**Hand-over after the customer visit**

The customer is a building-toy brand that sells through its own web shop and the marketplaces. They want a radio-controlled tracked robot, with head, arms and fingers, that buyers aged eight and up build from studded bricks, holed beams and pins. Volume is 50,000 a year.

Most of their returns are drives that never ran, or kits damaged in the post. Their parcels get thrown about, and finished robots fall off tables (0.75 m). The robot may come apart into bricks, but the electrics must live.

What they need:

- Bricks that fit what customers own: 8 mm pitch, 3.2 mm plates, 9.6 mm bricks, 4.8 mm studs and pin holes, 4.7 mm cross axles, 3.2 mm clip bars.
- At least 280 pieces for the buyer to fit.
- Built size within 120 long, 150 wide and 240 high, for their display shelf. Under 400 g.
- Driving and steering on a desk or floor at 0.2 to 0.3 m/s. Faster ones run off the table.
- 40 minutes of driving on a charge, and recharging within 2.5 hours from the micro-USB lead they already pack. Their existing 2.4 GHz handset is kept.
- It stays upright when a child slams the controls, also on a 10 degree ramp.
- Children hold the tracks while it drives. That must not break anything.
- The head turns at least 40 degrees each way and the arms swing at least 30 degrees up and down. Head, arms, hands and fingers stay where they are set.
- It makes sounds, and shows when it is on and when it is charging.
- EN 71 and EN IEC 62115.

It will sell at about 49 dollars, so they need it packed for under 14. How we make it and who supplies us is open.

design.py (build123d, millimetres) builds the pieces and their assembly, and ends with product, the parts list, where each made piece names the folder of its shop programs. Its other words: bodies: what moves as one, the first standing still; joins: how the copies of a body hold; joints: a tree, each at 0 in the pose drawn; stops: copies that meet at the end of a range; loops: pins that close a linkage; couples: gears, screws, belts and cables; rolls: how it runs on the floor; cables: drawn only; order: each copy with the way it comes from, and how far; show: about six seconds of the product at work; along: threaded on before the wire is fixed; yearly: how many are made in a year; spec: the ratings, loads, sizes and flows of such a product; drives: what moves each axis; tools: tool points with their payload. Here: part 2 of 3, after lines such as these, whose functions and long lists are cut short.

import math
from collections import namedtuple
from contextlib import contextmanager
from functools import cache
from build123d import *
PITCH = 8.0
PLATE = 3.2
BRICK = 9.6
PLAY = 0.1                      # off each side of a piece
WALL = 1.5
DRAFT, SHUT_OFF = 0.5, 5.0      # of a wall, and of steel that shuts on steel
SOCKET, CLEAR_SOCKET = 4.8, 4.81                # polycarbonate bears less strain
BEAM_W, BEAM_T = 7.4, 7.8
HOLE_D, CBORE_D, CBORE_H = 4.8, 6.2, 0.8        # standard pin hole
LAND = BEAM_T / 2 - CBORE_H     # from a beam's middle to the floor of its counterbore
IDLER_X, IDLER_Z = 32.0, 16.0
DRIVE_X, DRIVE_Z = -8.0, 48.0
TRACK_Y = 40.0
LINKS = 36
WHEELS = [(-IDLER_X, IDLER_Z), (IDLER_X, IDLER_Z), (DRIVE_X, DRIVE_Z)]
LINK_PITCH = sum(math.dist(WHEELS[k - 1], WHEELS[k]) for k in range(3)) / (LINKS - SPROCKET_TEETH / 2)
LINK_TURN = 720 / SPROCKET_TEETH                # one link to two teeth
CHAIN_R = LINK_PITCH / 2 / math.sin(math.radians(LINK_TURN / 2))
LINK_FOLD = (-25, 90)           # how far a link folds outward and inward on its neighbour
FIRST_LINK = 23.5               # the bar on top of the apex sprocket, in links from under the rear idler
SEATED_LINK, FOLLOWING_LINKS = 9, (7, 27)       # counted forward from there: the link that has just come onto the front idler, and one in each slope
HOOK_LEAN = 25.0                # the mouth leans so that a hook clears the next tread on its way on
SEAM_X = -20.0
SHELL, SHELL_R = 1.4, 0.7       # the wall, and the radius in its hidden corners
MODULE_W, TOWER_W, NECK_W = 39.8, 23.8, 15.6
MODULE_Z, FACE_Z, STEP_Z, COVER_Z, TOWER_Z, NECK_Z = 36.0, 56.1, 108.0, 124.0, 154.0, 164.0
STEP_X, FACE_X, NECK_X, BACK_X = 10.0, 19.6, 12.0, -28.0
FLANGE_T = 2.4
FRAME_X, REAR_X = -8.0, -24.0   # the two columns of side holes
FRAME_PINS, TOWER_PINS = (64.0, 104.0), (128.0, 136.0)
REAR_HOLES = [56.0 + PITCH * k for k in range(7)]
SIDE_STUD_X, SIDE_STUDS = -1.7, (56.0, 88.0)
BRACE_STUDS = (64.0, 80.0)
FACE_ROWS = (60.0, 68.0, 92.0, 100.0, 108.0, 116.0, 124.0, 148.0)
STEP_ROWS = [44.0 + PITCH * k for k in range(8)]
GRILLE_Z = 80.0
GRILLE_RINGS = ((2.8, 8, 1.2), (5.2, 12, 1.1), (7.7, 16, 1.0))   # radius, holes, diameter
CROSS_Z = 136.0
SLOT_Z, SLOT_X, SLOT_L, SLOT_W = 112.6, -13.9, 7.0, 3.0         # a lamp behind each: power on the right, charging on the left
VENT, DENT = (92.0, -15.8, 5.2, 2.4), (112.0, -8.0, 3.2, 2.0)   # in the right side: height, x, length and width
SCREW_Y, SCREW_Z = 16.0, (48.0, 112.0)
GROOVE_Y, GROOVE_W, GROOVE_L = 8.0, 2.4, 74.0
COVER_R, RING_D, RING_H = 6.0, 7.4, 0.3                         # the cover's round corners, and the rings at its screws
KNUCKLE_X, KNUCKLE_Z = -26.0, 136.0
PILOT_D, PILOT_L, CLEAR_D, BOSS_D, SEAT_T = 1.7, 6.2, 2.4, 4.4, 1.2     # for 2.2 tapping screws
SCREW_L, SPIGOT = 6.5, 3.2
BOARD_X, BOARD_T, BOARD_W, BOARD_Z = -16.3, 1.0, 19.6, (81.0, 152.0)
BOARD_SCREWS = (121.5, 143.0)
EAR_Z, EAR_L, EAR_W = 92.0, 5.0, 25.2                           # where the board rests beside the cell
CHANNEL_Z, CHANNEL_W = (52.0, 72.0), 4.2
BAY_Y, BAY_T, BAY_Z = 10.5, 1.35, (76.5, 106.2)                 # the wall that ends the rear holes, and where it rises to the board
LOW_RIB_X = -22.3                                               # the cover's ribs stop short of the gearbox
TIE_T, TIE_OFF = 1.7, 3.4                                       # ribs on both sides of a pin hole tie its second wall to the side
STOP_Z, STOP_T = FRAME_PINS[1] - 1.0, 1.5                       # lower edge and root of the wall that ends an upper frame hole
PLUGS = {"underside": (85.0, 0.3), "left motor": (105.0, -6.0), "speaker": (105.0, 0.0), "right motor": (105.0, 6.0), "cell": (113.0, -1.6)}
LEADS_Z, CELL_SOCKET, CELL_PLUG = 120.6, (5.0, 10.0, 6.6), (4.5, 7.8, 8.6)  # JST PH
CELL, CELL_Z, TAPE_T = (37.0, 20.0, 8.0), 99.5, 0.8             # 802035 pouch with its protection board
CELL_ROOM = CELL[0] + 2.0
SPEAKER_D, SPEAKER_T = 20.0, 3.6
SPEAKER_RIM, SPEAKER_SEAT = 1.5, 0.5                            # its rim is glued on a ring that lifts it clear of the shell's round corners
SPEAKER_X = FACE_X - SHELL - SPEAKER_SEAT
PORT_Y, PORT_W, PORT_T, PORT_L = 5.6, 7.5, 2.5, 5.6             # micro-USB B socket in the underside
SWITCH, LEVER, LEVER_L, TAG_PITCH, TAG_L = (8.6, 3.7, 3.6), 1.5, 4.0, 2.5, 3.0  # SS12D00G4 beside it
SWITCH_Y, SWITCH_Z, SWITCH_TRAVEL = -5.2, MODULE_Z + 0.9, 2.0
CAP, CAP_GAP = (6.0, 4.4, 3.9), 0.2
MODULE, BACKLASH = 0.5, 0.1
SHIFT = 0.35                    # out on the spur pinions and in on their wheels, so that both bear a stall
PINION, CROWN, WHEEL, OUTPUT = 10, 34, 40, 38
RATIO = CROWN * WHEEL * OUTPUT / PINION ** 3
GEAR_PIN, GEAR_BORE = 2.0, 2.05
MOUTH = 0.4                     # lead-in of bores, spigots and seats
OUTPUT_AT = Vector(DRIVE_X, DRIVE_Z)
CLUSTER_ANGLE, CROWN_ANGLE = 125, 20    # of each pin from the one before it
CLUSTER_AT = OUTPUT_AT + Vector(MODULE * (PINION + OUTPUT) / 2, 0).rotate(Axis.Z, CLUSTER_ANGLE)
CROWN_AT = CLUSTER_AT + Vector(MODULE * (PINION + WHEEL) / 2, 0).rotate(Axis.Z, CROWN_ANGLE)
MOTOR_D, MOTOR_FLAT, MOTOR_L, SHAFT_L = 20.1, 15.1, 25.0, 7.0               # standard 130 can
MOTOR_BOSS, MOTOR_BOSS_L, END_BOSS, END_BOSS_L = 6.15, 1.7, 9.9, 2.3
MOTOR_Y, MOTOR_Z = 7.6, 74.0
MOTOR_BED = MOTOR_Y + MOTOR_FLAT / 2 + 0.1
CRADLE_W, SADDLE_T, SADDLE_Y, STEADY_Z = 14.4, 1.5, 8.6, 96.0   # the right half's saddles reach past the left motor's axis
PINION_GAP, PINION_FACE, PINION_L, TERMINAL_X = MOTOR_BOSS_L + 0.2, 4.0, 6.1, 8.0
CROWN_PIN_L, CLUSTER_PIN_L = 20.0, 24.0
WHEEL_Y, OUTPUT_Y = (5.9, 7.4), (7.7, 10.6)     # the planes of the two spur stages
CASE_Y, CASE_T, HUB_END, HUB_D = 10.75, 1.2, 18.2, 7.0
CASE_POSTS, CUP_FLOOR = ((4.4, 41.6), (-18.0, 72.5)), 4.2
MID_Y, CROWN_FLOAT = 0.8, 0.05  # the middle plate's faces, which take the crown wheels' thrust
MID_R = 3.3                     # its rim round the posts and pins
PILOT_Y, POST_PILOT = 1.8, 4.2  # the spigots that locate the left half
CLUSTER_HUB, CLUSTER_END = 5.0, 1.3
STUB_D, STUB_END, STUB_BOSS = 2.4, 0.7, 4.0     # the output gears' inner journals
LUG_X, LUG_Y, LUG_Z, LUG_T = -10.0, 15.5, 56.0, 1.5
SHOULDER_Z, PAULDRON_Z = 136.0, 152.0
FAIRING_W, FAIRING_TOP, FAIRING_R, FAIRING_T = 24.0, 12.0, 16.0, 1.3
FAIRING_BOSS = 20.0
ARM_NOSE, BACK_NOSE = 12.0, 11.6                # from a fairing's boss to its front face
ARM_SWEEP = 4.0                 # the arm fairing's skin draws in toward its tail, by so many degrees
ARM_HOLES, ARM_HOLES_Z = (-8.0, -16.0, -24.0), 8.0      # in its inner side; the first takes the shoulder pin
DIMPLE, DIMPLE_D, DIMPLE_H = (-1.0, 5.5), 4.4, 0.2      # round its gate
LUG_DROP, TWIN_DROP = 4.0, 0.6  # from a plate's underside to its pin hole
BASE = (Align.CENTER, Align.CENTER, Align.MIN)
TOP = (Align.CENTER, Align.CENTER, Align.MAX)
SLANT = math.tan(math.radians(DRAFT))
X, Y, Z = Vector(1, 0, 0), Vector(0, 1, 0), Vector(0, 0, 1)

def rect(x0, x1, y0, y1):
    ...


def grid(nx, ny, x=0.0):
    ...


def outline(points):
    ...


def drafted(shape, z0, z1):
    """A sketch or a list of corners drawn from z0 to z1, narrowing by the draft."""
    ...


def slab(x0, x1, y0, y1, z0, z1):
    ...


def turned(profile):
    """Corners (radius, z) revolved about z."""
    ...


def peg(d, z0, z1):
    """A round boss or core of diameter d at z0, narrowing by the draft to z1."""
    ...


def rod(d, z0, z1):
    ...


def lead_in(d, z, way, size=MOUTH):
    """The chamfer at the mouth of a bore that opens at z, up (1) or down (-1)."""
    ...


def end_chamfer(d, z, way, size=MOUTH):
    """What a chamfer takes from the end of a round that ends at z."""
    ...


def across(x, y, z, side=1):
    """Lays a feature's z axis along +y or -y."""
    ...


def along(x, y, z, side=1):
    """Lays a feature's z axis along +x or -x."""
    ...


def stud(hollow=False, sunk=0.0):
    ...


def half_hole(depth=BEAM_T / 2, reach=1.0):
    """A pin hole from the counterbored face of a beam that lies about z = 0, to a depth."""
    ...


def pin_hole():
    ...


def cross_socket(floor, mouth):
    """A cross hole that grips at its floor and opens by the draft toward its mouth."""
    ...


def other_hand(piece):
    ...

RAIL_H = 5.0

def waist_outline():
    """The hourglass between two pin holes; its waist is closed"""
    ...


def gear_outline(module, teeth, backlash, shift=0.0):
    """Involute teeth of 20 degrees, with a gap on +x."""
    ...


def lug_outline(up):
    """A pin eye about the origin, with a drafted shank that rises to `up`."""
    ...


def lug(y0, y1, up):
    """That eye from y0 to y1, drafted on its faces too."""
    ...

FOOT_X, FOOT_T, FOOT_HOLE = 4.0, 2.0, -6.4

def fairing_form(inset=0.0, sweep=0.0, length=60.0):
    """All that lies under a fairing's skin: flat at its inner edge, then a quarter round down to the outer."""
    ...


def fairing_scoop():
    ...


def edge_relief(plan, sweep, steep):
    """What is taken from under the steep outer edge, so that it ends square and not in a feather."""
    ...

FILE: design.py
def fairing(plan, under, boss=PITCH, sweep=0.0, steep=14.0):
    """A curved skin cut to a plan, with what stands under it, and a pin boss on x = 0."""
    top = FAIRING_TOP + 0.5
    with BuildPart() as p:
        add(drafted(plan, top, -BEAM_T / 2))
        add([fairing_form(FAIRING_T, sweep), edge_relief(plan, sweep, steep)], mode=Mode.SUBTRACT)
        with Locations((0, FAIRING_BOSS)):
            add(peg(boss + 0.8, top, 0))
        add(under)
        add(fairing_form(0, sweep), mode=Mode.INTERSECT)
        with Locations((0, FAIRING_BOSS)):
            add([peg(boss, 0, side * BEAM_T / 2) for side in (1, -1)])
            add([pin_hole(), fairing_scoop()], mode=Mode.SUBTRACT)
    return p.part


HOLE_L = PITCH / 2 + LAND       # from a beam's face to where a pin's lips spring out


def arm_side_cores():
    return [across(x, PITCH / 2, ARM_HOLES_Z, -1) * half_hole(HOLE_L + 0.2, 30) for x in ARM_HOLES]


def arm_front_cores():
    """The three pin holes in the nose, of which the outer ends at the boss, and the pocket that cores out the nose above them"""
    with BuildSketch() as pocket:
        with Locations((FAIRING_W - FAIRING_R, FAIRING_TOP - FAIRING_R)):
            Circle(FAIRING_R - FAIRING_T - 0.5)
        add(outline(rect(1.8, FAIRING_BOSS - 2.5, 4.2, FAIRING_TOP)), mode=Mode.INTERSECT)
    return [*[along(ARM_NOSE - PITCH / 2, y, 0) * half_hole(HOLE_L + (0.2 if y < FAIRING_BOSS else -0.5), 30) for y in (FAIRING_BOSS - k * PITCH for k in range(3))],
            along(0, 0, 0) * drafted(pocket.sketch, ARM_NOSE + 14, ARM_NOSE - HOLE_L + WALL)]


@cache
def make_arm_fairing_left():
    top, r, nose, rear = FAIRING_TOP + 0.5, CBORE_D / 2 + 1.0, ARM_NOSE - PLAY, ARM_NOSE - HOLE_L - PLAY
    step = ARM_HOLES[0] + r
    plan = [(-40.5, PLAY), (step, PLAY), (step, 2), (rear + 1, 2), (rear + 1, FAIRING_BOSS), (0, FAIRING_BOSS), (-2.5, 22), (-32, 16.4), (-43, 2.8)]
    nose_plan = [(0, FAIRING_W + 1), (0, FAIRING_BOSS - 2), (rear, FAIRING_BOSS - 2), (rear, 2 * PLAY), (nose, 2 * PLAY), (nose, FAIRING_W + 1)]
    with BuildPart() as side_beam:
        add(drafted(rect(ARM_HOLES[-1] - r, step, PLAY, HOLE_L), top, ARM_HOLES_Z - r))
        fillet(side_beam.edges().filter_by(Axis.Y).group_by(Axis.Z)[0], r - 0.2)
    with BuildPart() as nose_beam:
        with BuildSketch(Plane.YZ.offset(rear)):
            with Locations((FAIRING_BOSS - PITCH, 0)):
                SlotCenterToCenter(2 * PITCH, BEAM_W)
        extrude(amount=nose - rear)
        add(drafted(rect(rear, nose, 2 * PLAY, FAIRING_W + 1), top, -BEAM_T), mode=Mode.INTERSECT)
    with BuildPart() as p:
        add([fairing(plan, [side_beam.part, drafted(nose_plan, top, 0)], BEAM_W + 2 * PLAY, ARM_SWEEP, 2), nose_beam.part])
        add(drafted(rect(CBORE_D / 2, rear + 1, FAIRING_BOSS - 1.5, FAIRING_BOSS + 1.5), 0, -HOLE_D / 2))     # ties the nose to the boss
        add([*arm_side_cores(), *arm_front_cores()], mode=Mode.SUBTRACT)
        with Locations((*DIMPLE, FAIRING_TOP)):
            add(turned([(0, -DIMPLE_H), (DIMPLE_D / 2 - 2 * DIMPLE_H, -DIMPLE_H), (DIMPLE_D / 2 + 2 * DIMPLE_H, DIMPLE_H), (0, DIMPLE_H)]), mode=Mode.SUBTRACT)
    return p.part


def make_arm_fairing_right():
    return other_hand(make_arm_fairing_left())


@cache
def make_back_fairing_left():
    plan = [(-27, 8), (BACK_NOSE, 8), (BACK_NOSE, 23.6), (3, 23.6), (-5, 23.2), (-11, 21.5), (-19, 16), (-27, 11)]
    with BuildPart() as p:
        add(fairing(plan, Pos(0, FAIRING_BOSS) * Rot(0, 0, -90) * lug(BACK_NOSE - 4.4, BACK_NOSE, FAIRING_TOP + 0.5)))
        with Locations(along(0, FAIRING_BOSS, 0)):
            add(cross_socket(BACK_NOSE - 3.2, 40), mode=Mode.SUBTRACT)
    return p.part


def make_back_fairing_right():
    return other_hand(make_back_fairing_left())


# ================================================================ power module
# The front is drawn lying on its seam: x is the height in the robot, and z the way forward.
def depth(x):
    return abs(x - SEAM_X)


def inner_wall(z0, z1, width, top, bottom):
    """The second wall that a side pin snaps behind, drawn from the roof down."""
    y, spread = width / 2 + PLAY - PITCH / 2 - LAND, (top - bottom - PITCH / 2) * SLANT
    return drafted(rect(z0, z1, y - spread, y + 1.3 + spread), top, bottom)


def tray(plan, height, radius):
    """A drafted block; as a room under a wall, it has round corners."""
    with BuildPart() as p:
        add(drafted(plan, 0, height))
        if radius:
            fillet(p.edges().filter_by_position(Axis.Z, 1, height + 1), radius)
    return p.part


def front_body(inset):
    with BuildPart() as p:
        for z0, z1, width, x in ((MODULE_Z, STEP_Z, MODULE_W, STEP_X), (FACE_Z, TOWER_Z, TOWER_W, FACE_X), (TOWER_Z - PITCH, NECK_Z, NECK_W, NECK_X)):
            add(tray(rect(z0 + inset, z1 - inset, inset - width / 2, width / 2 - inset), depth(x) - inset, SHELL_R if inset else 0))
    return p.part


def side_slot(z, x, length, width, inner, side):
    return Pos(z, 0, depth(x)) * slab(-length / 2, length / 2, side * inner, side * 40, -width / 2, width / 2)


def front_side_cores(side):
    """What a side slide forms: pin holes, stud holes, the drive's hole and the slots."""
    wide, narrow = side * (MODULE_W / 2 + PLAY - PITCH / 2), side * (TOWER_W / 2 + PLAY - PITCH / 2)
    return [*[across(z, y, depth(FRAME_X), side) * half_hole(BEAM_T - 0.4, 20) for y, heights in ((wide, FRAME_PINS), (narrow, TOWER_PINS)) for z in heights],
            *[across(z, wide, depth(x), side) * rod(SOCKET, 2.2, 24) for x, heights in ((SIDE_STUD_X, SIDE_STUDS), (REAR_X + PITCH, BRACE_STUDS)) for z in heights],
            across(DRIVE_Z, wide, depth(DRIVE_X), side) * rod(CBORE_D, 2.2, 24),
            side_slot(SLOT_Z, SLOT_X, SLOT_L, SLOT_W, TOWER_W / 2 - SHELL - 0.3, side),
            *([side_slot(*VENT, MODULE_W / 2 - SHELL - 0.3, side), side_slot(*DENT, TOWER_W / 2 - 0.4, side)] if side > 0 else [])]


def neck_cores():
    """The blind socket for the neck's axle, and the pocket that cores out its boss"""
    floor, socket = NECK_Z - PITCH, depth(FRAME_X)
    return [along(0, 0, socket) * cross_socket(floor, NECK_Z + 20),
            along(0, 0, 0) * drafted(rect(-2.55, 2.55, socket + 3.7, depth(NECK_X) - SHELL - 0.1), NECK_Z + 20, floor)]


def underside_rooms(hand):
    """Each half's share of the openings for the socket and the switch. hand: 1 if the piece's y is the robot's."""
    port, switch, stroke = hand * PORT_Y, hand * SWITCH_Y, (LEVER + SWITCH_TRAVEL) / 2 + 0.3
    return [slab(MODULE_Z - 1, MODULE_Z + SHELL + 0.5, port - PORT_W / 2 - 0.05, port + PORT_W / 2 + 0.05, -1, PORT_T / 2 + 0.05),
            slab(MODULE_Z - 1, MODULE_Z + SHELL, switch - stroke, switch + stroke, -1, LEVER / 2 + 0.2),
            slab(SWITCH_Z, MODULE_Z + SHELL + 0.1, switch - SWITCH[0] / 2 - 0.05, switch + SWITCH[0] / 2 + 0.05, -1, SWITCH[1] / 2 + 0.05)]


def make_module_front():
    step, face, pins = depth(STEP_X), depth(FACE_X), depth(FRAME_X) - PITCH / 2
    with BuildPart() as p:
        add(front_body(0))
        add(slab(STEP_Z - 0.5, COVER_Z, -MODULE_W / 2, MODULE_W / 2, 0, FLANGE_T))
        add(front_body(SHELL), mode=Mode.SUBTRACT)
        # inside: second walls for the pins, tied to the sides on both sides of each hole but the upper frame holes; the neck's boss, the speaker's ribs and seat,
        # ribs that steady the motors, and screw bosses
        reach = TIE_OFF + TIE_T / 2
        for z0, z1, width, top, ties in ((FRAME_PINS[0] - reach, FRAME_PINS[0] + reach, MODULE_W, step, (FRAME_PINS[0] - TIE_OFF, FRAME_PINS[0] + TIE_OFF)),
                                         (FRAME_PINS[1] - 3.2, STEP_Z - 0.6, MODULE_W, step, ()),
                                         (TOWER_PINS[0] - reach, TOWER_PINS[1] + reach, TOWER_W, face, (TOWER_PINS[0] - TIE_OFF, sum(TOWER_PINS) / 2, TOWER_PINS[1] + TIE_OFF))):
            walls = [inner_wall(z0, z1, width, top - 1, pins), *[drafted(rect(z - TIE_T / 2, z + TIE_T / 2, width / 2 - 6.4, width / 2 - 0.7), top - 1, pins) for z in ties]]
            add([*walls, *map(other_hand, walls)])
        # the tower's sides run on down behind the upper frame holes, and keep long pins and axles from the motors' plugs
        inside = TOWER_W / 2 - SHELL - (step - 1) * SLANT
        add([drafted(rect(STOP_Z, STEP_Z - 0.6, side * inside, side * (inside + STOP_T)), step - 1, pins) for side in (1, -1)])
        add(drafted(rect(NECK_Z - PITCH - SHELL - 0.1, NECK_Z - 0.7, -BEAM_T / 2, BEAM_T / 2), depth(NECK_X) - 1, pins))
        with Locations(Pos(GRILLE_Z, 0, face - 1)), GridLocations(SPEAKER_D + 1.6, 0, 2, 1):
            Box(1.3, 12, 3.0, align=TOP)
        with Locations((GRILLE_Z, 0)):
            add(turned(rect(SPEAKER_D / 2 - SPEAKER_RIM, SPEAKER_D / 2 + 0.5, depth(SPEAKER_X), face - 1)))
        for side in (1, -1):
            with Locations((LUG_Z, side * LUG_Y)):
                add(peg(BOSS_D + 0.2, step - 1, depth(LUG_X)))
                add(drafted(rect(-1.6, 1.6, side * 1.2, side * (MODULE_W / 2 - LUG_Y - 0.6)), step - 1, depth(LUG_X)))
                add([peg(PILOT_D + 0.1, depth(LUG_X), depth(LUG_X) + PILOT_L), peg(2.8, step, depth(LUG_X) + PILOT_L + SEAT_T)], mode=Mode.SUBTRACT)
            add(drafted(rect(STEADY_Z - 0.6, STEADY_Z + 0.6, side * (MOTOR_BED + CASE_T + 0.1), side * (MODULE_W / 2 - 0.6)), step - 1, depth(LUG_X)))
            with Locations((SCREW_Z[1], side * SCREW_Y)):
                add(peg(BOSS_D, 0, -SPIGOT))
                add(rod(PILOT_D, -SPIGOT, FLANGE_T), mode=Mode.SUBTRACT)
            add(front_side_cores(side), mode=Mode.SUBTRACT)
        add([*neck_cores(), *underside_rooms(-1)], mode=Mode.SUBTRACT)
        # the face: hollow studs, the chest cross's pin hole and the speaker's grille
        with Locations(*[(z, y, face) for z in FACE_ROWS for _, y in grid(1, 3)],
                       *[(z, y, step) for z in STEP_ROWS for _, y in grid(1, 5) if z < FACE_Z or abs(y) > TOWER_W / 2]):
            add(stud(hollow=True))
        with Locations((CROSS_Z, 0, face + PLAY - PITCH / 2)):
            add(peg(BEAM_W, LAND, -LAND))
            add(half_hole(BEAM_T), mode=Mode.SUBTRACT)
        with Locations((GRILLE_Z, 0, face)):
            Cylinder(0.75, 2 * SHELL + 0.2, mode=Mode.SUBTRACT)
            for radius, count, d in GRILLE_RINGS:
                with PolarLocations(radius, count):
                    Cylinder(d / 2, 2 * SHELL + 0.2, mode=Mode.SUBTRACT)
    return p.part


# The back cover is drawn lying on its seam too, with z the way back.
def cover_side_cores(side):
    """What a side slide forms: pin holes with the pockets between them, the ring beside the upper screw, and the knuckle's hole."""
    wide = side * (MODULE_W / 2 + PLAY - PITCH / 2)
    with BuildPart() as pocket:
        extrude(Pos(0, 0, BEAM_T / 2 - 0.5) * waist_outline(), amount=20)
    return [*[across(z, wide, depth(REAR_X), side) * half_hole(BEAM_T / 2 + LAND + 0.1, 20) for z in REAR_HOLES],
            *[across(z + PITCH / 2, wide, depth(REAR_X), side) * core for z in REAR_HOLES[:-1] for core in pocket.solids()],
            across(SCREW_Z[1], wide, depth(REAR_X), side) * turned([(0, 3.3), (HOLE_D / 2, 3.3), (HOLE_D / 2, 3.55), (CBORE_D / 2, 3.55), (CBORE_D / 2, 24), (0, 24)]),
            across(KNUCKLE_Z, 0, depth(KNUCKLE_X), side) * half_hole(reach=30)]


def cover_form(inset):
    """A tray with round corners; along the pin holes a rail like a beam fills them out."""
    back, half = depth(BACK_X) - inset, MODULE_W / 2 - inset
    z0, z1 = REAR_HOLES[0] - BEAM_W / 2 + inset, REAR_HOLES[-1] + BEAM_W / 2 - inset
    with BuildPart() as box:
        add(drafted(rect(MODULE_Z + inset, COVER_Z - inset, -half, half), 0, back))
    with BuildPart() as rail:
        add(drafted(rect(z0, z1, -half, half), 0, back))
        fillet(rail.edges().group_by(Axis.Z)[-1].filter_by(Axis.Y), BEAM_W / 2 - inset)
    with BuildPart() as p:
        add(box.part)
        fillet(p.edges().group_by(Axis.Z)[-1].filter_by(Axis.X), COVER_R - inset)
        if inset:
            ends = [face for face in p.faces() if abs(face.normal_at().X) > 0.9]
            fillet([edge for face in ends for edge in face.edges() if edge.center().Z > PLAY], SHELL_R)
        add(rail.part)
        if not inset:
            with BuildPart(mode=Mode.PRIVATE) as rings:
                extrude(Pos(SCREW_Z[1], 0, depth(REAR_X)) * Rot(180, 0, 0) * lug_outline(depth(REAR_X)), amount=MODULE_W, dir=Y, both=True)
                add(box.part, mode=Mode.INTERSECT)
            add(rings.part)
    return p.part


def switch_clasp(floor):
    """A bed and two angles that hold the switch down in its recess."""
    low, top, end, rise = MODULE_Z + SHELL + 0.2, SWITCH_Z + SWITCH[2] + 0.05, SWITCH[0] / 2 - 0.02, -SWITCH[1] / 2
    angle = [(low, end), (top, end), (top, end - 1.2), (top + 1.1, end - 1.2), (top + 1.1, end + 1.1), (low, end + 1.1)]
    with BuildPart() as p:
        with Locations((0, SWITCH_Y)):
            add([drafted([(z, side * y) for z, y in angle], floor + 0.2, rise) for side in (1, -1)])
            add(drafted(rect(top - 1.6, top - 0.5, -end - 0.5, end + 0.5), floor + 0.2, SWITCH[1] / 2 + 0.05))
    return p.part


def make_back_cover():
    back, board, low = depth(BACK_X), -depth(BOARD_X), depth(LOW_RIB_X)
    floor = back - SHELL
    with BuildPart() as p:
        add(cover_form(0))
        with Locations(*[(z, side * SCREW_Y) for z in SCREW_Z for side in (1, -1)]):
            add(peg(RING_D, 1, back + RING_H))
        add(cover_form(SHELL), mode=Mode.SUBTRACT)
        for z0, z1, width in ((COVER_Z - 0.5, TOWER_Z, TOWER_W), (TOWER_Z - 1, NECK_Z, NECK_W)):
            add(slab(z0, z1, -width / 2, width / 2, 0, SHELL))
        with Locations(Pos(KNUCKLE_Z, 0, depth(KNUCKLE_X)) * Rot(180, 0, 0)):
            add(lug(-BEAM_T / 2, BEAM_T / 2, depth(KNUCKLE_X) - 1))
        with Locations(Pos((MODULE_Z + COVER_Z) / 2, 0, back)), GridLocations(0, 2 * GROOVE_Y, 1, 2):
            Box(GROOVE_L, GROOVE_W, 0.45, align=TOP, mode=Mode.SUBTRACT)
        # inside: a second wall for the pins to snap behind, and a third that ends their holes. Tied to the second between the holes,
        # it stops any pin or axle; with the end ribs and the board that rests on it, it boxes the cell in
        bay, ends = (BAY_Y, BAY_Y + BAY_T), [CELL_Z + side * (CELL_ROOM + 1.1) / 2 for side in (-1, 1)]
        walls = [inner_wall(REAR_HOLES[0] - 6, REAR_HOLES[-1] + 6, MODULE_W, floor + 0.2, 0.2),
                 *[drafted(rect(z0, z1, *bay), floor + 0.2, top) for z0, z1, top in ((REAR_HOLES[0] - 4.5, BAY_Z[0] + 1, low), (*BAY_Z, board), (BAY_Z[1] - 1, ends[1], 0.2))],
                 *[drafted(rect(z - 0.55, z + 0.55, BAY_Y + 0.5, BAY_Y + 3), floor + 0.2, low) for z in (REAR_HOLES[0] - PITCH / 2, *[z + PITCH / 2 for z in REAR_HOLES])],
                 drafted(rect(*CHANNEL_Z, CHANNEL_W / 2, CHANNEL_W / 2 + 1.1), floor + 0.2, low),     # keeps the leads from the gears
                 slab(COVER_Z + 2, TOWER_Z - 4, TOWER_W / 2 - SHELL - 1.1, TOWER_W / 2 - SHELL - 0.1, -1.2, 0.2)]   # locates the cover
        add([*walls, *map(other_hand, walls)])
        add(drafted(rect(ends[0] - 0.6, ends[0] + 0.55, -BAY_Y - 0.5, BAY_Y + 0.5), floor + 0.2, floor - TAPE_T - CELL[2]))
        add(drafted(rect(ends[1] - 0.55, ends[1] + 0.6, -5.5, 5.5), floor + 0.2, 0.2))
        add(switch_clasp(floor))
        for z in BOARD_SCREWS:
            root = floor if z < COVER_Z else 0
            with Locations((z, 0)):
                add(peg(BOSS_D + 0.2, root + 0.2, board))
                if z > COVER_Z:
                    add(peg(BOSS_D + 0.2, SHELL, board + PILOT_L + 1))
                add(peg(PILOT_D + 0.05, board, max(root + 0.4, board + PILOT_L)), mode=Mode.SUBTRACT)
        for side in (1, -1):
            for z, seat in zip(SCREW_Z, (0, SPIGOT)):
                with Locations((z, side * SCREW_Y)):
                    add(peg(6.9, floor + 0.2, seat))
                    add([peg(HOLE_D, back + RING_H, seat + SEAT_T), rod(CBORE_D, back - 0.4, back + RING_H), rod(CLEAR_D, 0, back)], mode=Mode.SUBTRACT)
            add(cover_side_cores(side), mode=Mode.SUBTRACT)
        add(underside_rooms(1), mode=Mode.SUBTRACT)
    return p.part


def cradle_room():
    """The room for a motor under its bridge. Its open sides lean, so that the mould's halves shut on a slope there."""
    lean = (MOTOR_BED - CASE_Y) * math.tan(math.radians(SHUT_OFF))
    with BuildPart() as p:
        for z, side, end in ((CASE_Y, 0.1 + lean, 0.1), (MOTOR_BED, 0.1, 0.1 - (MOTOR_BED - CASE_Y) * SLANT)):
            with BuildSketch(Plane.XY.offset(z)):
                with Locations((CROWN_AT.X, MOTOR_Z + MOTOR_L / 2)):
                    Rectangle(CRADLE_W + 2 * side, MOTOR_L + 2 * end)
        loft(ruled=True)
    return p.part


def saddle(boss, end):
    """The seat for a motor's boss, which runs on as a slot to the wall's end, with a lead-in there."""
    r = boss / 2 + 0.05
    side = [(r, MOTOR_Y), (r + (MOTOR_Y - end) * 1.05 * SLANT, end + 2 * MOUTH), (r + (MOTOR_Y - end) * SLANT + MOUTH, end)]
    with BuildSketch(Plane.XZ) as s:
        with Locations((CROWN_AT.X, MOTOR_Y)):
            Circle(r)
        if end < MOTOR_Y:
            with Locations((CROWN_AT.X, 0)):
                add(outline([*side, *[(-x, z) for x, z in side[::-1]]]))
    return s.sketch


def case_screw_core():
    return along(0, SCREW_Z[0], SCREW_Y) * rod(PILOT_D, SEAM_X - 20, SEAM_X + PILOT_L)


def gearbox_half(end):
    """end: where the motors' saddles stop."""
    outer, motor, foot, top = CASE_Y + CASE_T, CROWN_AT.X, MOTOR_Z - 0.1, MOTOR_Z + MOTOR_L + 0.1
    cradle = motor - CRADLE_W / 2, motor + CRADLE_W / 2
    with BuildPart() as p:
        extrude(Pos(0, 0, CASE_Y) * outline([(8, 38), (8, foot), (-13.5, foot), (-15, 76.2), (-22, 76.2), (-22, 44), (-14, 38)]), amount=CASE_T)
        # the motor's cradle: a bridge, and a saddle for each end
        add(drafted(rect(*cradle, foot - SADDLE_T, top + SADDLE_T), CASE_Y, MOTOR_BED + CASE_T))
        add(cradle_room(), mode=Mode.SUBTRACT)
        for z0, z1, boss in ((foot - SADDLE_T, foot, MOTOR_BOSS), (top, top + SADDLE_T, END_BOSS)):
            add(drafted(rect(*cradle, z0, z1), CASE_Y, end))
            extrude(Pos(0, z0 - 0.6) * saddle(boss, end), amount=z1 - z0 + 1.2, dir=Y, mode=Mode.SUBTRACT)
        with BuildSketch(Plane.XY.offset(end)):
            with Locations((motor, (foot + top) / 2)):
                Rectangle(CRADLE_W + 2, top - foot + 1)
        extrude(amount=0.7, taper=45, mode=Mode.SUBTRACT)
        # the output's bearing, the block for the cover's screw, and the lug that is screwed to the front
        add(drafted(rect(SEAM_X, DRIVE_X - 3, SCREW_Z[0] - 2.2, SCREW_Z[0] + 2.2), outer, HUB_END + 0.1))
        add(case_screw_core(), mode=Mode.SUBTRACT)
        add(drafted(rect(LUG_X - LUG_T, LUG_X, DRIVE_Z + 2.6, LUG_Z + 2.8), outer, HUB_END))
        with Locations(OUTPUT_AT):
            add(peg(HUB_D + 2.5, outer, HUB_END))
            add([peg(HUB_D + 0.35, CASE_Y, HUB_END + 1), lead_in(HUB_D + 0.35, CASE_Y, -1)], mode=Mode.SUBTRACT)
        add(drafted(rect(LUG_X - 3, LUG_X + 1, LUG_Z - CLEAR_D / 2, LUG_Z + CLEAR_D / 2), HUB_END + 0.1, LUG_Y - CLEAR_D / 2), mode=Mode.SUBTRACT)
        # blind bores for the two gear pins
        for centre, boss, mouth, length in ((CLUSTER_AT, (outer, outer + 1.1), CASE_Y, CLUSTER_PIN_L), (CROWN_AT, (WHEEL_Y[1] + 0.35, CASE_Y), WHEEL_Y[1] + 0.35, CROWN_PIN_L)):
            with Locations(centre):
                add(rod(4.0, *boss))
                add([rod(GEAR_PIN + 0.02, mouth, length / 2 + 0.1), lead_in(GEAR_PIN, mouth, -1, 0.3)], mode=Mode.SUBTRACT)
        with Locations(*CASE_POSTS):
            add(peg(6.8, CASE_Y, MID_Y))
    return p.part


def make_gearbox_right():
    """The gearbox is built up in this half, whose saddles take both motors."""
    with BuildPart() as p:
        add(gearbox_half(-SADDLE_Y))
        with Locations(*CASE_POSTS):
            add(peg(POST_PILOT, MID_Y, -PILOT_Y))
            add([end_chamfer(POST_PILOT - 0.05, -PILOT_Y, -1), peg(HOLE_D, CASE_Y + CASE_T, CUP_FLOOR), rod(PILOT_D, -PILOT_Y, CASE_Y)], mode=Mode.SUBTRACT)
    return p.part


LID_SEAT = PILOT_Y + PLAY + SEAT_T


def make_gearbox_left():
    with BuildPart() as p:
        add(gearbox_half(SADDLE_Y + PLAY))
        with Locations(*CASE_POSTS):
            add([rod(POST_PILOT + PLAY, MID_Y, PILOT_Y + PLAY), lead_in(POST_PILOT + PLAY, MID_Y, -1, 0.3),
                 peg(HOLE_D, CASE_Y + CASE_T, LID_SEAT), rod(CLEAR_D, 0, CASE_Y)], mode=Mode.SUBTRACT)
        mirror(about=Plane.XZ, mode=Mode.REPLACE)
    return p.part


def make_gearbox_middle():
    """Located by the two gear pins and clamped between the halves' posts. It backs both crown wheels and bears the output gears' inner ends."""
    with BuildPart() as p:
        with BuildSketch():
            add(outline([tuple(c)[:2] for c in (CASE_POSTS[0], CROWN_AT, CASE_POSTS[1], CLUSTER_AT, OUTPUT_AT)]))
            offset(amount=MID_R)
        extrude(amount=MID_Y)
        with Locations(OUTPUT_AT):
            add(peg(2 * STUB_D + 0.2, MID_Y, STUB_BOSS))
            add([peg(STUB_D + 0.1, STUB_BOSS, STUB_END - PLAY), lead_in(STUB_D + 0.1, STUB_BOSS, 1)], mode=Mode.SUBTRACT)
        with Locations(CLUSTER_AT):
            add(rod(3.2, MID_Y, CLUSTER_END - PLAY))
        for centre, d, mouth in ((CLUSTER_AT, GEAR_PIN + 0.02, CLUSTER_END - PLAY), (CROWN_AT, GEAR_PIN + 0.02, MID_Y), *[(c, POST_PILOT + 2 * PLAY, MID_Y) for c in CASE_POSTS]):
            with Locations(centre):
                add([rod(d, 0, mouth), lead_in(d, mouth, 1, 0.3)], mode=Mode.SUBTRACT)
        mirror(about=Plane.XY)
    return p.part


def teeth(count, z0, z1, shift=0.0):
    """A pinion that is shifted out keeps its full teeth; its wheel gives the backlash."""
    with BuildPart() as p:
        extrude(Pos(0, 0, z0) * gear_outline(MODULE, count, 0 if shift > 0 else BACKLASH, shift), amount=z1 - z0)
    return p.part


def make_motor_pinion():
    """Pressed over the shaft's knurl until the shaft's end stands on the floor of its bore."""
    bore = GEAR_PIN - 0.06
    with BuildPart() as p:
        add([teeth(PINION, 0, PINION_FACE), rod(3.7, PINION_FACE, PINION_L)])
        add([rod(bore, 0, SHAFT_L - PINION_GAP), lead_in(bore, 0, -1, 0.3)], mode=Mode.SUBTRACT)
    return p.part


def gear_bore(z0, z1):
    return [rod(GEAR_BORE, z0, z1), lead_in(GEAR_BORE, z0, -1, 0.3), lead_in(GEAR_BORE, z1, 1, 0.3)]


CROWN_PITCH = MOTOR_Y - MODULE * PINION / 2     # where the motor's pinion rolls on the crown
CROWN_FACE = CROWN_PITCH - 1.4 * MODULE

def make_crown_wheel():
    r, half, lean = MODULE * CROWN / 2, math.pi * MODULE / 4 - BACKLASH, math.tan(math.radians(22))
    tip, root = 0.8 * MODULE, CROWN_FACE - CROWN_PITCH
    with BuildPart() as tooth:
        with BuildSketch(Plane.YZ.offset(r - 0.4)):
            Polygon(*[(side * (half - rise * lean), CROWN_PITCH + rise) for side, rise in ((1, root), (1, tip), (-1, tip), (-1, root))], align=None)
        extrude(amount=1.1)
    with BuildPart() as p:
        add([rod(2 * r + 1.6, CROWN_FACE - 1.2, CROWN_FACE), peg(4.6, CROWN_FACE - 1.2, MID_Y + CROWN_FLOAT), teeth(PINION, CROWN_FACE, WHEEL_Y[1] + 0.2, SHIFT)])
        with PolarLocations(0, CROWN, 180 / CROWN):
            add(tooth.part)
        add(gear_bore(MID_Y + CROWN_FLOAT, WHEEL_Y[1] + 0.2), mode=Mode.SUBTRACT)
    return p.part


def make_cluster_gear():
    with BuildPart() as p:
        add([peg(CLUSTER_HUB, WHEEL_Y[0], CLUSTER_END), teeth(WHEEL, *WHEEL_Y, -SHIFT), teeth(PINION, WHEEL_Y[1], OUTPUT_Y[1] + 0.05, SHIFT)])
        add(gear_bore(CLUSTER_END, OUTPUT_Y[1] + 0.05), mode=Mode.SUBTRACT)
    return p.part


def make_output_gear():
    with BuildPart() as p:
        add([peg(STUB_D, OUTPUT_Y[0], STUB_END), teeth(OUTPUT, *OUTPUT_Y, -SHIFT), peg(HUB_D + 0.1, OUTPUT_Y[1], HUB_END)])
        add([end_chamfer(STUB_D - 0.1, STUB_END, -1, 0.3), end_chamfer(HUB_D, HUB_END, 1)], mode=Mode.SUBTRACT)
        add(turned(rect(4.6, 7.3, OUTPUT_Y[0], OUTPUT_Y[0] + 1.5)), mode=Mode.SUBTRACT)
        add(cross_socket(1.5 * PITCH - 0.5, HUB_END), mode=Mode.SUBTRACT)
    return p.part


def make_switch_cap():
    """Pressed on the switch's lever from outside, until the lever's end meets its floor. z points outward, and x along the travel."""
    hole, floor = LEVER - 0.04, LEVER_L - (SWITCH_Z - MODULE_Z) - CAP_GAP
    with BuildPart() as p:
        add(drafted(rect(-CAP[0] / 2, CAP[0] / 2, -CAP[1] / 2, CAP[1] / 2), 0, CAP[2]))
        Box(hole, hole, floor, align=BASE, mode=Mode.SUBTRACT)
        with BuildSketch():
            Rectangle(hole + 0.6, hole + 0.6)
        extrude(amount=0.4, taper=45, mode=Mode.SUBTRACT)
        with Locations((0, 0, CAP[2])), GridLocations(2.2, 0, 3, 1):
            Box(1.1, CAP[1] - 0.4, 0.4, align=BASE)
    return p.part


def board_outline():
    """The ears bear the push on the plugs; the notch lets the cell's leads through."""
    with BuildSketch() as s:
        with Locations((sum(BOARD_Z) / 2, 0)):
            Rectangle(BOARD_Z[1] - BOARD_Z[0], BOARD_W)
        with Locations((EAR_Z, 0)):
            Rectangle(EAR_L, EAR_W)
        with Locations((LEADS_Z, -BOARD_W / 2)):
            Rectangle(3.2, 8.6, mode=Mode.SUBTRACT)
        fillet(s.vertices(), 1)
        with Locations(*[(z, 0) for z in BOARD_SCREWS]):
            Circle(CLEAR_D / 2, mode=Mode.SUBTRACT)
    return s.sketch


def make_board():
    with BuildPart() as p:
        extrude(board_outline(), amount=BOARD_T)
    return p.part


def make_motor():
    """Front face on z = 0, shaft toward +z."""
    with BuildPart() as p:
        Cylinder(MOTOR_D / 2, MOTOR_L, align=TOP)
        Box(MOTOR_D, MOTOR_FLAT, MOTOR_L, align=TOP, mode=Mode.INTERSECT)
        add([rod(MOTOR_BOSS, 0, MOTOR_BOSS_L), rod(END_BOSS, -MOTOR_L - END_BOSS_L, -MOTOR_L)])
        with Locations((0, 0, -MOTOR_L)), GridLocations(2 * TERMINAL_X, 0, 2, 1):
            Box(0.4, 1.6, 2.0, align=TOP)
        add(rod(GEAR_PIN + 0.06, -MOTOR_L - 0.1, MOTOR_BOSS_L), mode=Mode.SUBTRACT)
    return p.part


def make_motor_shaft():
    with BuildPart() as p:
        add(rod(GEAR_PIN, -MOTOR_L, SHAFT_L))
        chamfer(p.edges().sort_by(Axis.Z)[-1], 0.2)
    return p.part


def dowel(length):
    with BuildPart() as p:
        Cylinder(GEAR_PIN / 2, length, align=BASE)
        chamfer(p.edges().filter_by(GeomType.CIRCLE), 0.2)
    return p.part


def make_crown_pin():
    return dowel(CROWN_PIN_L)


def make_cluster_pin():
    return dowel(CLUSTER_PIN_L)


def make_screw():
    with BuildPart() as p:
        add(turned([(0, -SCREW_L), (0.2, -SCREW_L), (1.1, 1.76 - SCREW_L), (1.1, 0), (2.1, 0), (2.1, 1.06), (1.4, 1.83), (0, 1.83)]))
        with Locations((0, 0, 1.83)), PolarLocations(0, 2, angular_range=180):
            Box(2.0, 0.5, 1.0, align=TOP, mode=Mode.SUBTRACT)
    return p.part


def make_cell():
    with BuildPart() as p:
        Box(*CELL, align=BASE)
        fillet(p.edges().filter_by(Axis.X), 2.0)
    return p.part


def make_cell_plug():
    with BuildPart() as p:
        Box(*CELL_SOCKET, align=BASE)
        Box(*CELL_PLUG, align=BASE)
        with Locations((0, 0, CELL_PLUG[2])), GridLocations(0, 2.0, 1, 3):
            Box(1.4, 1.4, 1.0, align=TOP, mode=Mode.SUBTRACT)
    return p.part


def make_foam_tape():
    return slab(-15, 15, -7, 7, 0, TAPE_T)


def make_speaker():
    r = SPEAKER_D / 2
    return turned([(0, 0.8), (r - SPEAKER_RIM, 0.4), (r - SPEAKER_RIM, 0), (r, 0), (r, 2.0), (5, 2.4), (5, SPEAKER_T), (0, SPEAKER_T)])


def make_charging_socket():
    """Mouth at z = -0.4; the wall, its outer face on z = 0, sits between its two flanges."""
    with BuildPart() as p:
        add(slab(-PORT_W / 2, PORT_W / 2, -PORT_T / 2, PORT_T / 2, -0.4, PORT_L))
        for z0, z1 in ((-0.4, -0.1), (SHELL + 0.1, SHELL + 0.9)):
            add(slab(-PORT_W / 2 - 1, PORT_W / 2 + 1, -PORT_T / 2 - 0.6, PORT_T / 2 + 0.6, z0, z1))
        add(slab(-3.45, 3.45, -0.93, 0.93, -1, 3.5), mode=Mode.SUBTRACT)  # micro-USB B
    return p.part


def make_switch():
    """Its face lies on z = 0; the lever points along -z and slides along x."""
    with BuildPart() as p:
        Box(*SWITCH, align=BASE)
        Box(LEVER + SWITCH_TRAVEL, LEVER + 0.1, LEVER + 0.05, align=BASE, mode=Mode.SUBTRACT)
        with Locations((0, 0, SWITCH[2])), GridLocations(TAG_PITCH, 0, 3, 1):
            Box(0.6, 0.3, TAG_L, align=BASE)
    return p.part


def make_switch_lever():
    return slab(-LEVER / 2, LEVER / 2, -LEVER / 2, LEVER / 2, -LEVER_L, LEVER)


# ================================================================ the building manual
# Each put() is one step: the piece, its place, what it is joined to, and the way it comes from.
Copy = namedtuple("Copy", "name piece place body")
KIT, JOINS, ORDER, JOINTS, LOOPS, COUPLES, STOPS, DRIVES, ROLLERS = [], [], [], [], [], [], [], [], []
BENCHES = [ORDER]
HAND = {1: "left", -1: "right"}


def at(origin, up=Z, ahead=X):
    return Location(Plane(origin, x_dir=ahead, z_dir=up))


def pointing(place, way=Z):
    return (place * Pos(way)).position - place.position


def heading(angle):
    """A direction in the side view, from forward toward up."""
    return X.rotate(Axis.Y, -angle)


def listed(vector):
    return [round(v, 4) + 0.0 for v in vector]


def put(piece, place, on=(), join="press", way=None, body="frame", travel=14, step=True):
    """Without a way, a piece is pressed down on its studs."""
    name = f"{piece}-{sum(c.piece == piece for c in KIT) + 1}"
    KIT.append(Copy(name, piece, place, body))
    JOINS.extend([name, other, join] for other in ([on] if isinstance(on, str) else on))
    if step:
        BENCHES[-1].append({"put": [name], "from": listed(pointing(place) if way is None else way), "travel": travel})
    return name


def hang(piece, place, on, body="frame"):
    """Pressed up from below."""
    return put(piece, place, on, way=-pointing(place), body=body)


def put_pin(piece, origin, ahead, on, way=None, up=Z, body="frame"):
    """Its short slit end goes in first, unless a way is given."""
    return put(piece, at(origin, up, ahead), on, "snap", ahead if way is None else way, body, 26)


def put_beam(piece, origin, first, second, on, way, join="snap"):
    """first, second: the directions of its legs. On the shank of a long pin it holds by the pin's tight fit."""
    return put(piece, at(origin, first.cross(second), first), on, join, way, travel=26)


@contextmanager
def aside(name, way=None, travel=None, **how):
    """A group that is built on the table, and then goes in as one."""
    BENCHES.append([])
    yield
    steps = BENCHES.pop()
    BENCHES[-1] += [{"group": name, "steps": steps}, {"put": ["@" + name], **(how or {"from": listed(way), "travel": travel})}]


def hinge(name, on, origin, axis, **more):
    JOINTS.append({"name": name, "type": "hinge", "on": on, "moves": name, "at": listed(origin), "axis": listed(axis), **more})


def posed(name, on, origin, axis, grip, moving):
    """A joint that is set by hand and stays by friction; it runs until a piece meets a neighbour."""
    hinge(name, on, origin, axis, range=[end[0] for end in LIMITS[name]], holds_by=[grip, moving])
    STOPS.extend({"joint": name, "at": angle, "between": pair} for angle, *pair in LIMITS[name])


def on_track(run):
    """The place on the triangle of the sprockets' centres, and the angle of the way outward, so many links anticlockwise from under the rear idler."""
    ways = [Vector(WHEELS[(k + 1) % 3]) - Vector(WHEELS[k]) for k in range(3)]
    normals = [math.degrees(math.atan2(w.Y, w.X)) - 90 for w in ways]
    run %= LINKS
    for k, way in enumerate(ways):
        straight, wrap = way.length / LINK_PITCH, (normals[(k + 1) % 3] - normals[k]) % 360 / LINK_TURN
        if run <= straight + wrap or k == 2:
            return Vector(WHEELS[k]) + way * min(run / straight, 1), normals[k] + max(run - straight, 0) * LINK_TURN
        run -= straight + wrap


def link_bar(k, driven=0.0):
    """The bar of the k-th link in the side view, when the track has driven so many links forward. A link's hooks hold the bar before its own."""
    centre, angle = on_track(FIRST_LINK - k - driven)
    spot = centre + Vector(CHAIN_R, 0).rotate(Axis.Z, angle)
    return Vector(spot.X, 0, spot.Y)


def link_way(k, driven=0.0):
    return (link_bar(k - 1, driven) - link_bar(k, driven)).normalized()


def fold(k, driven=0.0):
    """How far the chain bends inward at the k-th bar."""
    a, b = link_way(k, driven), link_way(k + 1, driven)
    return math.degrees(math.atan2(a.cross(b).Y, a.dot(b)))


def track_move(driven):
    """Two hinges in each chain follow from its closing pin."""
    before, after = link_way(SEATED_LINK), link_way(SEATED_LINK, driven)
    angles = {"track": driven * LINK_TURN, f"link {SEATED_LINK + 1}": math.degrees(math.atan2(before.cross(after).Y, before.dot(after))) - driven * LINK_TURN}
    for k in set(range(LINKS)) - {SEATED_LINK, *FOLLOWING_LINKS}:
        knuckle, way = (k, -1) if k < SEATED_LINK else (k - 1, 1)
        angles[f"link {k + 1}"] = way * (fold(knuckle, driven) - fold(knuckle))
    return {f"{side} {joint}": round(angle, 2) for side in HAND.values() for joint, angle in angles.items()}


# The angle at which a bar lies on each sprocket
PHASES = [[angle for centre, angle in (on_track(k + FIRST_LINK % 1) for k in range(LINKS)) if (centre - Vector(wheel)).length < PLAY][-1] for wheel in WHEELS]


def meshing(angle, count, towards, other):
    """The angle of a gear with `other` teeth that lies `towards` one with `count` teeth at `angle`."""
    return towards + 180 - (0.5 - (towards - angle) * count / 360) * 360 / other


def gear_train(s):
    """One side's gears and motor; the right side is stacked inward, the left outward."""
    side, cluster = HAND[s], meshing(PHASES[2], OUTPUT, CLUSTER_ANGLE, PINION)
    crown = meshing(cluster, WHEEL, CROWN_ANGLE, PINION)
    turn = math.radians(((90 - crown) * CROWN / 360 - 0.5) * 360 / PINION)
    motor_at, names = Vector(CROWN_AT.X, s * MOTOR_Y, MOTOR_Z), {}
    for part in ("track", "motor", "cluster", "crown")[::-s]:
        body = f"{side} {part}"
        if part == "motor":
            with aside(body, Y, 30):
                names["case"] = put("Motor", at(motor_at, -Z), step=False)
                names["shaft"] = put("Motor shaft", at(motor_at, -Z), body=body, step=False)
                BENCHES[-1].append({"put": [names["case"], names["shaft"]]})
                names[part] = put("Motor pinion", at(motor_at - Z * PINION_GAP, -Z, X * math.sin(turn) - Y * s * math.cos(turn)), names["shaft"], body=body)
            hinge(body, "frame", motor_at, Z)
        else:
            piece, centre, angle = {"track": ("Output gear", OUTPUT_AT, PHASES[2]), "cluster": ("Cluster gear", CLUSTER_AT, cluster), "crown": ("Crown wheel", CROWN_AT, crown)}[part]
            names[part] = put(piece, at((centre.X, 0, centre.Y), s * Y, heading(angle)), way=Y, body=body, travel=34)
            hinge(body, "frame", (centre.X, s * MOTOR_Y, centre.Y), Y)
    for follower, driver, ratio in (("cluster", "track", -OUTPUT / PINION), ("crown", "cluster", -WHEEL / PINION), ("motor", "crown", s * CROWN / PINION)):
        COUPLES.append({"follows": f"{side} {follower}", "drive": f"{side} {driver}", "ratio": ratio, "between": [names[follower], names[driver]]})
    # 0.9 mN m running and 3 mN m stalled at the motor, 65% through the greased gears, 9,000 rpm
    DRIVES.append({"joint": f"{side} track", "by": [names["case"], names["shaft"]], "rated": 0.03, "peak": 0.1, "speed": round(9000 * 6 / RATIO), "brake": False})
    return names["track"]


def plug(name, offset, height):
    """A pole of one of the board's plugs, where its wire goes in."""
    z, y = PLUGS[name]
    return Vector(BOARD_X + BOARD_T + height, offset - y, z)


def power_module():
    front = put("Module front", at((SEAM_X, 0, 0), X, Z))
    put("Speaker", at((SPEAKER_X, 0, GRILLE_Z), -X, Z), front, "glue", travel=45)
    with aside("gearbox", -X, 45):
        put("Gearbox right", at((0, 0, 0), -Y))
        put("Cluster pin", at((CLUSTER_AT.X, -CLUSTER_PIN_L / 2, CLUSTER_AT.Y), Y), travel=30)
        put("Crown pin", at((CROWN_AT.X, -CROWN_PIN_L / 2, CROWN_AT.Y), Y), travel=30)
        outputs = {-1: gear_train(-1)}
        put("Gearbox middle", at((0, 0, 0), -Y), way=Y, travel=30)
        outputs[1] = gear_train(1)
        put("Gearbox left", at((0, 0, 0), Y), travel=30)
        for x, z in CASE_POSTS:
            put("Screw", at((x, LID_SEAT, z), Y), travel=30)
    for s in (1, -1):
        put("Screw", at((LUG_X - LUG_T, s * LUG_Y, LUG_Z), -X, Z), travel=30)
    on = SWITCH_Y + SWITCH_TRAVEL / 2
    with aside("back cover", -X, 20):
        cover = put("Back cover", at((SEAM_X, 0, 0), -X, Z))
        put("Charging socket", at((SEAM_X, PORT_Y, MODULE_Z), Z, Y), way=X)
        switch = put("Switch", at((SEAM_X, SWITCH_Y, SWITCH_Z), Z, Y), step=False)
        lever = put("Switch lever", at((SEAM_X, on, SWITCH_Z), Z, Y), body="switch", step=False)
        BENCHES[-1].append({"put": [switch, lever], "from": listed(X), "travel": 10})
        tape = put("Foam tape", at((BACK_X + SHELL, 0, CELL_Z), X, Z), cover, "glue")
        put("Cell", at((BACK_X + SHELL + TAPE_T, 0, CELL_Z), X, Z), tape, "glue")
        board = put("Board", at((BOARD_X, 0, 0), X, Z))
        put("Cell plug", at(plug("cell", 0, 0), X, Z), board, "solder")     # only its socket is soldered, and the plug pulls out
        for z in BOARD_SCREWS:
            put("Screw", at((BOARD_X + BOARD_T, 0, z), X, Z))
    for z, seat in zip(SCREW_Z, (0, SPIGOT)):
        for s in (1, -1):
            put("Screw", at((SEAM_X - seat - SEAT_T, s * SCREW_Y, z), -X, Z), travel=20)
    put("Switch cap", at((SEAM_X, on, MODULE_Z - CAP_GAP), -Z, Y), lever, body="switch")
    JOINTS.append({"name": "switch", "type": "slide", "on": "frame", "moves": "switch", "at": [SEAM_X, SWITCH_Y, SWITCH_Z], "axis": [0, 1, 0],
                   "range": [-SWITCH_TRAVEL, 0], "holds_by": [switch, lever]})
    STOPS.extend({"joint": "switch", "at": end, "between": [lever, switch]} for end in (-SWITCH_TRAVEL, 0))
    return front, cover, outputs


def track(s):
    """The chain is hooked up on the table, wound round the sprockets, and closed at the top. Each link hinges on its neighbour."""
    side, lane, links = HAND[s], s * TRACK_Y * Y, []
    body = lambda k: f"{side} link {k + 1}"
    with aside(f"{side} chain", in_place="wound"):
        for k in range(LINKS):
            place = at(link_bar(k) + lane, Y.cross(link_way(k)), link_way(k))
            links.append(put("Track link", place, links[-1:], "snap", pointing(place, heading(90 + HOOK_LEAN)), body(k), 6))
        BENCHES[-1][-1]["in_place"] = "wound"       # the chain's slack lets the last link snap on at both ends
    hinge(body(SEATED_LINK), f"{side} front idler", link_bar(SEATED_LINK) + lane, Y, limp=True, range=[-LINK_TURN / 2, LINK_TURN / 2])
    for k in (*range(SEATED_LINK + 1, LINKS), *range(SEATED_LINK - 1, -1, -1)):
        knuckle, way = (k, -1) if k < SEATED_LINK else (k - 1, 1)
        hinge(body(k), body(k - way), link_bar(knuckle) + lane, Y, limp=True, range=sorted(way * round(end - fold(knuckle)) for end in LINK_FOLD))
    LOOPS.append({"between": [body(LINKS - 1), body(0)], "at": listed(link_bar(LINKS - 1) + lane), "axis": listed(Y)})
    return links


def pod(s, front, cover, output):
    side, out = HAND[s], s * Y
    spot = lambda x, y, z: (x, s * y, z)

    # side beams
    for z, (colour, up, pins) in zip(BRACE_STUDS, (("Black", -Z, REAR_HOLES[:2]), ("Grey", Z, REAR_HOLES[3:6:2]))):
        held = [put_pin("Black pin", spot(REAR_X, 20, h), out, cover, up=X) for h in pins]
        held += [put("Black half pin", at(spot(REAR_X + PITCH, 20, z), X, -out), front, way=out)]
        put_beam(f"{colour} L-beam 2x4", spot(REAR_X, 24, z), up, X, held, out)
    held = [put_pin("Black pin", spot(FRAME_X, 20, z), out, front) for z in FRAME_PINS]
    with aside(f"{side} leg", out, 26):
        leg = put_beam("Black beam 11", spot(FRAME_X, 24, 24), Z, X, held, out)
        upper = put_pin("Blue long pin", spot(FRAME_X, 20, 32), out, leg, -out)
        lower = put_pin("Black pin", spot(FRAME_X, 20, 24), out, leg, -out)
        tee = put_beam("Grey T-beam", spot(FRAME_X, 16, IDLER_Z), Z, X, (upper, lower), -out)
        feet = [put_pin("Blue long pin", spot(FRAME_X + x, 20, IDLER_Z), out, tee) for x in (-PITCH, PITCH)]
        put_beam("Purple beam 3", spot(FRAME_X - PITCH, 24, IDLER_Z), X, Z, feet, out, "press")
        sill = put_beam("Grey beam 9", spot(-IDLER_X, 32, IDLER_Z), X, Z, feet, out)
        top = put_pin("Black pin", spot(FRAME_X, 28, 56), out, leg)
        inner = put_beam("Grey L-beam 3x5", spot(FRAME_X, 32, 24), Z, X, (upper, top), out)

    # axles and sprockets
    sprockets = {}
    for (x, z), phase, wheel in zip(WHEELS, PHASES, ("rear idler", "front idler", "track")):
        body, driven = f"{side} {wheel}", wheel == "track"
        shaft = put("Black axle 6" if driven else "Light grey axle 3", at(spot(x, 12 if driven else 28, z), heading(phase), out), [output] * driven, way=out, body=body, travel=50)
        sprockets[wheel] = put("Grey sprocket", at(spot(x, TRACK_Y, z), out, heading(phase)), shaft, body=body, travel=26)
        if not driven:
            hinge(body, "frame", spot(x, TRACK_Y, z), Y)
    ties = [put_pin("Black long pin", spot(x, 36, 24), out, inner) for x in (0, PITCH)]
    put_beam("Black beam 3", spot(FRAME_X, TRACK_Y, 24), X, Z, ties, out, "press")
    outer = put_beam("Black L-beam 3x5", spot(FRAME_X, 48, 24), Z, X, ties, out)
    ties = [put_pin("Black long pin", spot(x, 36, IDLER_Z), out, sill) for x in (-PITCH, PITCH)]
    put_beam("Purple beam 3", spot(-PITCH, TRACK_Y, IDLER_Z), X, Z, ties, out, "press")
    skid = put_beam("Purple beam 9", spot(-IDLER_X, 48, IDLER_Z), X, Z, ties, out)

    links = track(s)
    for wheel in ("rear idler", "front idler"):
        COUPLES.append({"follows": f"{side} {wheel}", "drive": f"{side} track", "between": [sprockets[wheel], sprockets["track"]], "belt": links[-1]})
    # The idlers roll on the track's lower run, and only its treads touch the floor
    ROLLERS.extend([f"{side} {wheel}", sprockets[wheel]] for wheel in ("rear idler", "front idler"))

    # armour and badge
    key = put_pin("Blue axle pin", spot(FRAME_X, 52, 56), out, outer)
    put_beam("White link 2", spot(FRAME_X, 56, DRIVE_Z), Z, X, key, out, "press")
    wedges = []
    for z, hand, carrier, xs in ((IDLER_Z, s, skid, (-16, 16)), (32, -s, outer, (FRAME_X,))):
        studs = [put_pin("Light grey half pin", spot(x, 52, z), out, carrier) for x in xs]
        wedges.append(put(f"Purple pod wedge {HAND[hand]}", at(spot(-20, 52, z), out), studs))
    badge = put("White plate 2x3", at(spot(-12, 52 + BRICK, 24), out, Z), wedges)
    put("Purple tile 2x2", at(spot(-12, 52 + BRICK + PLATE, 20), out), badge)
    put("Clear blue grille tile", at(spot(-12, 52 + BRICK + PLATE, 32), out), badge)


def belly(front):
    middle = sum(SIDE_STUDS) / 2
    for s in (1, -1):
        strip = put("Black plate 1x4", at((STEP_X, s * 16, middle), X, Z), front)
        riser = put("Black plate 1x2", at((STEP_X + PLATE, s * 16, middle), X, Z), strip)
        put("Grey grille tile", at((STEP_X + 2 * PLATE, s * 16, middle), X, Z), riser)
        rail = put("Black side-stud plate", at((SIDE_STUD_X - RAIL_H / 2, s * 24, middle), X, s * Z), front, way=s * Y)
        x = SIDE_STUD_X + RAIL_H / 2
        flank = put("Purple plate 1x6", at((x, s * 24, middle), X, Z), rail)
        put("Purple rounded brick 1x4", at((x + PLATE, s * 20, middle), X, s * Y), flank)
        for way in (1, -1):
            put("Purple curved slope 1x3", at((STEP_X, s * 16, middle + way * PITCH), X, way * Z), (front, strip))
            put("Pale blue slope 1x1", at((x + PLATE, s * 24, middle + way * 2 * PITCH), X, way * Z), flank)
        put("Grey grille slope", at((FACE_X, s * PITCH, 120), X, -Z), front)
    for colour, (_, y) in zip(("Purple", "Pale blue", "Purple"), grid(1, 3)):
        put(f"{colour} slope 1x2", at((STEP_X, y, 56), X, -Z), front)
    put("Grey tile 1x3", at((FACE_X, 0, 100), X, Y), front)


def chest_side(s, front):
    """One side of the chest, with its shoulder frame and launcher. Returns the beam that carries the arm."""
    side, out, x = HAND[s], s * Y, FRAME_X + PITCH / 2
    spot = lambda x, y, z: (x, s * y, z)
    pins = [put_pin("Blue long pin", spot(FRAME_X, 12, z), out, front) for z in TOWER_PINS]
    rib = put("Black holed brick 1x5", at(spot(x - BRICK, 16, 140), X, Z), pins, way=out, travel=26)
    post = put_beam("Grey beam 4", spot(FRAME_X, 24, 120), Z, X, pins, out)
    pin = put_pin("Black pin", spot(FRAME_X, 20, PAULDRON_Z), out, rib)
    block = put("Grey lug plate", at(spot(FRAME_X, 28, PAULDRON_Z + LUG_DROP), Z, -s * X), pin, "snap", out)
    pins = [put_pin("Black pin", spot(FRAME_X, 28, z), out, post) for z in (120, 144)]
    frame = put_beam("Black L-beam 3x5", spot(FRAME_X, 32, 120), Z, -X, pins, out)

    below = rib
    for _ in range(2):
        below = put("Black plate 1x4", at(spot(x, 16, CROSS_Z), X, Z), below, travel=30)
        x += PLATE
    below = put(f"Black wedge brick {side}", at(spot(x, 16, 152), X, -Z), below, travel=30)
    below = put(f"Purple wedge plate {side}", at(spot(x + BRICK, 16, 152), X, -Z), below)
    put(f"Grey chest brick {side}", at(spot(x + BRICK + PLATE, 12, CROSS_Z), X, out), below)

    deck_z = PAULDRON_Z + LUG_DROP + PLATE
    with aside(f"{side} shoulder deck", Z, 14):
        knob = put("Grey round brick", at(spot(PITCH, 28, deck_z - 2 * PLATE)))
        deck = put("Grey plate 2x3", at(spot(-PITCH / 2, 28, deck_z)), (knob, block))
    x, z = PITCH / 2 + FOOT_HOLE, deck_z + PLATE + FOOT_T + FOOT_X + PITCH / 2
    with aside(f"{side} launcher", Z, 14):
        nose = put("Black brick 2x2", at(spot(x + BRICK, 28, z), -X, Z))
        for dy, dz in grid(2, 2):
            put("Pale blue muzzle", at(spot(x + BRICK, 28 + dy, z + dz), X, Z), nose)
        foot = put("Grey launcher bracket", at(spot(x, 28, z - PITCH / 2), -X, -Z), (nose, deck))
        window = put("Clear blue plate 1x2", at(spot(x, 28, z + PITCH / 2), -X, Y), nose)
        tail = put("Black brick 2x2", at(spot(x - PLATE, 28, z), -X, Z), (foot, window))
        shim = put("Black plate 1x2", at(spot(x - PLATE - BRICK, 28, z + PITCH / 2), -X, Y), tail)
        put("Purple curved slope 2x2", at(spot(x - PLATE - BRICK, 28, z + PITCH), -X, -Z), (tail, shim))
    return frame


def chest_cross(front):
    x = FACE_X + BRICK
    spot = lambda plates, way, r: Vector(x + plates * PLATE, 0, CROSS_Z) + way * r
    ways = {(s, up): Vector(0, s, up).normalized() for s in (1, -1) for up in (1, -1)}
    key = put_pin("Blue axle pin", (FACE_X + PLAY, 0, CROSS_Z), X, front, up=ways[1, 1])
    with aside("chest cross", X, 30):
        hub = below = put("Black cross hub", at(spot(0, X, 0), X, ways[1, 1]), key)
        for plates, piece in enumerate(("Grey plate 1x1", "Grey plate 1x1", "Pale blue round plate"), 1):
            below = put(piece, at(spot(plates, X, 0), X, ways[1, 1]), below)
        for s in (1, -1):
            put("Purple curved slope 1x3", at(spot(0, ways[s, -1], PITCH / 2), X, ways[s, -1]), hub)
            way = ways[s, 1]
            arm = put("Grey plate 1x2", at(spot(1, way, 1.5 * PITCH), X, way), hub)
            shim = put("Grey plate 1x1", at(spot(2, way, PITCH), X, way), arm)
            put("Azure curved slope 1x2", at(spot(2, way, PITCH / 2), X, way), (arm, shim))
            hang("Purple arch", at(spot(-4, way, 1.5 * PITCH), X, way), arm)
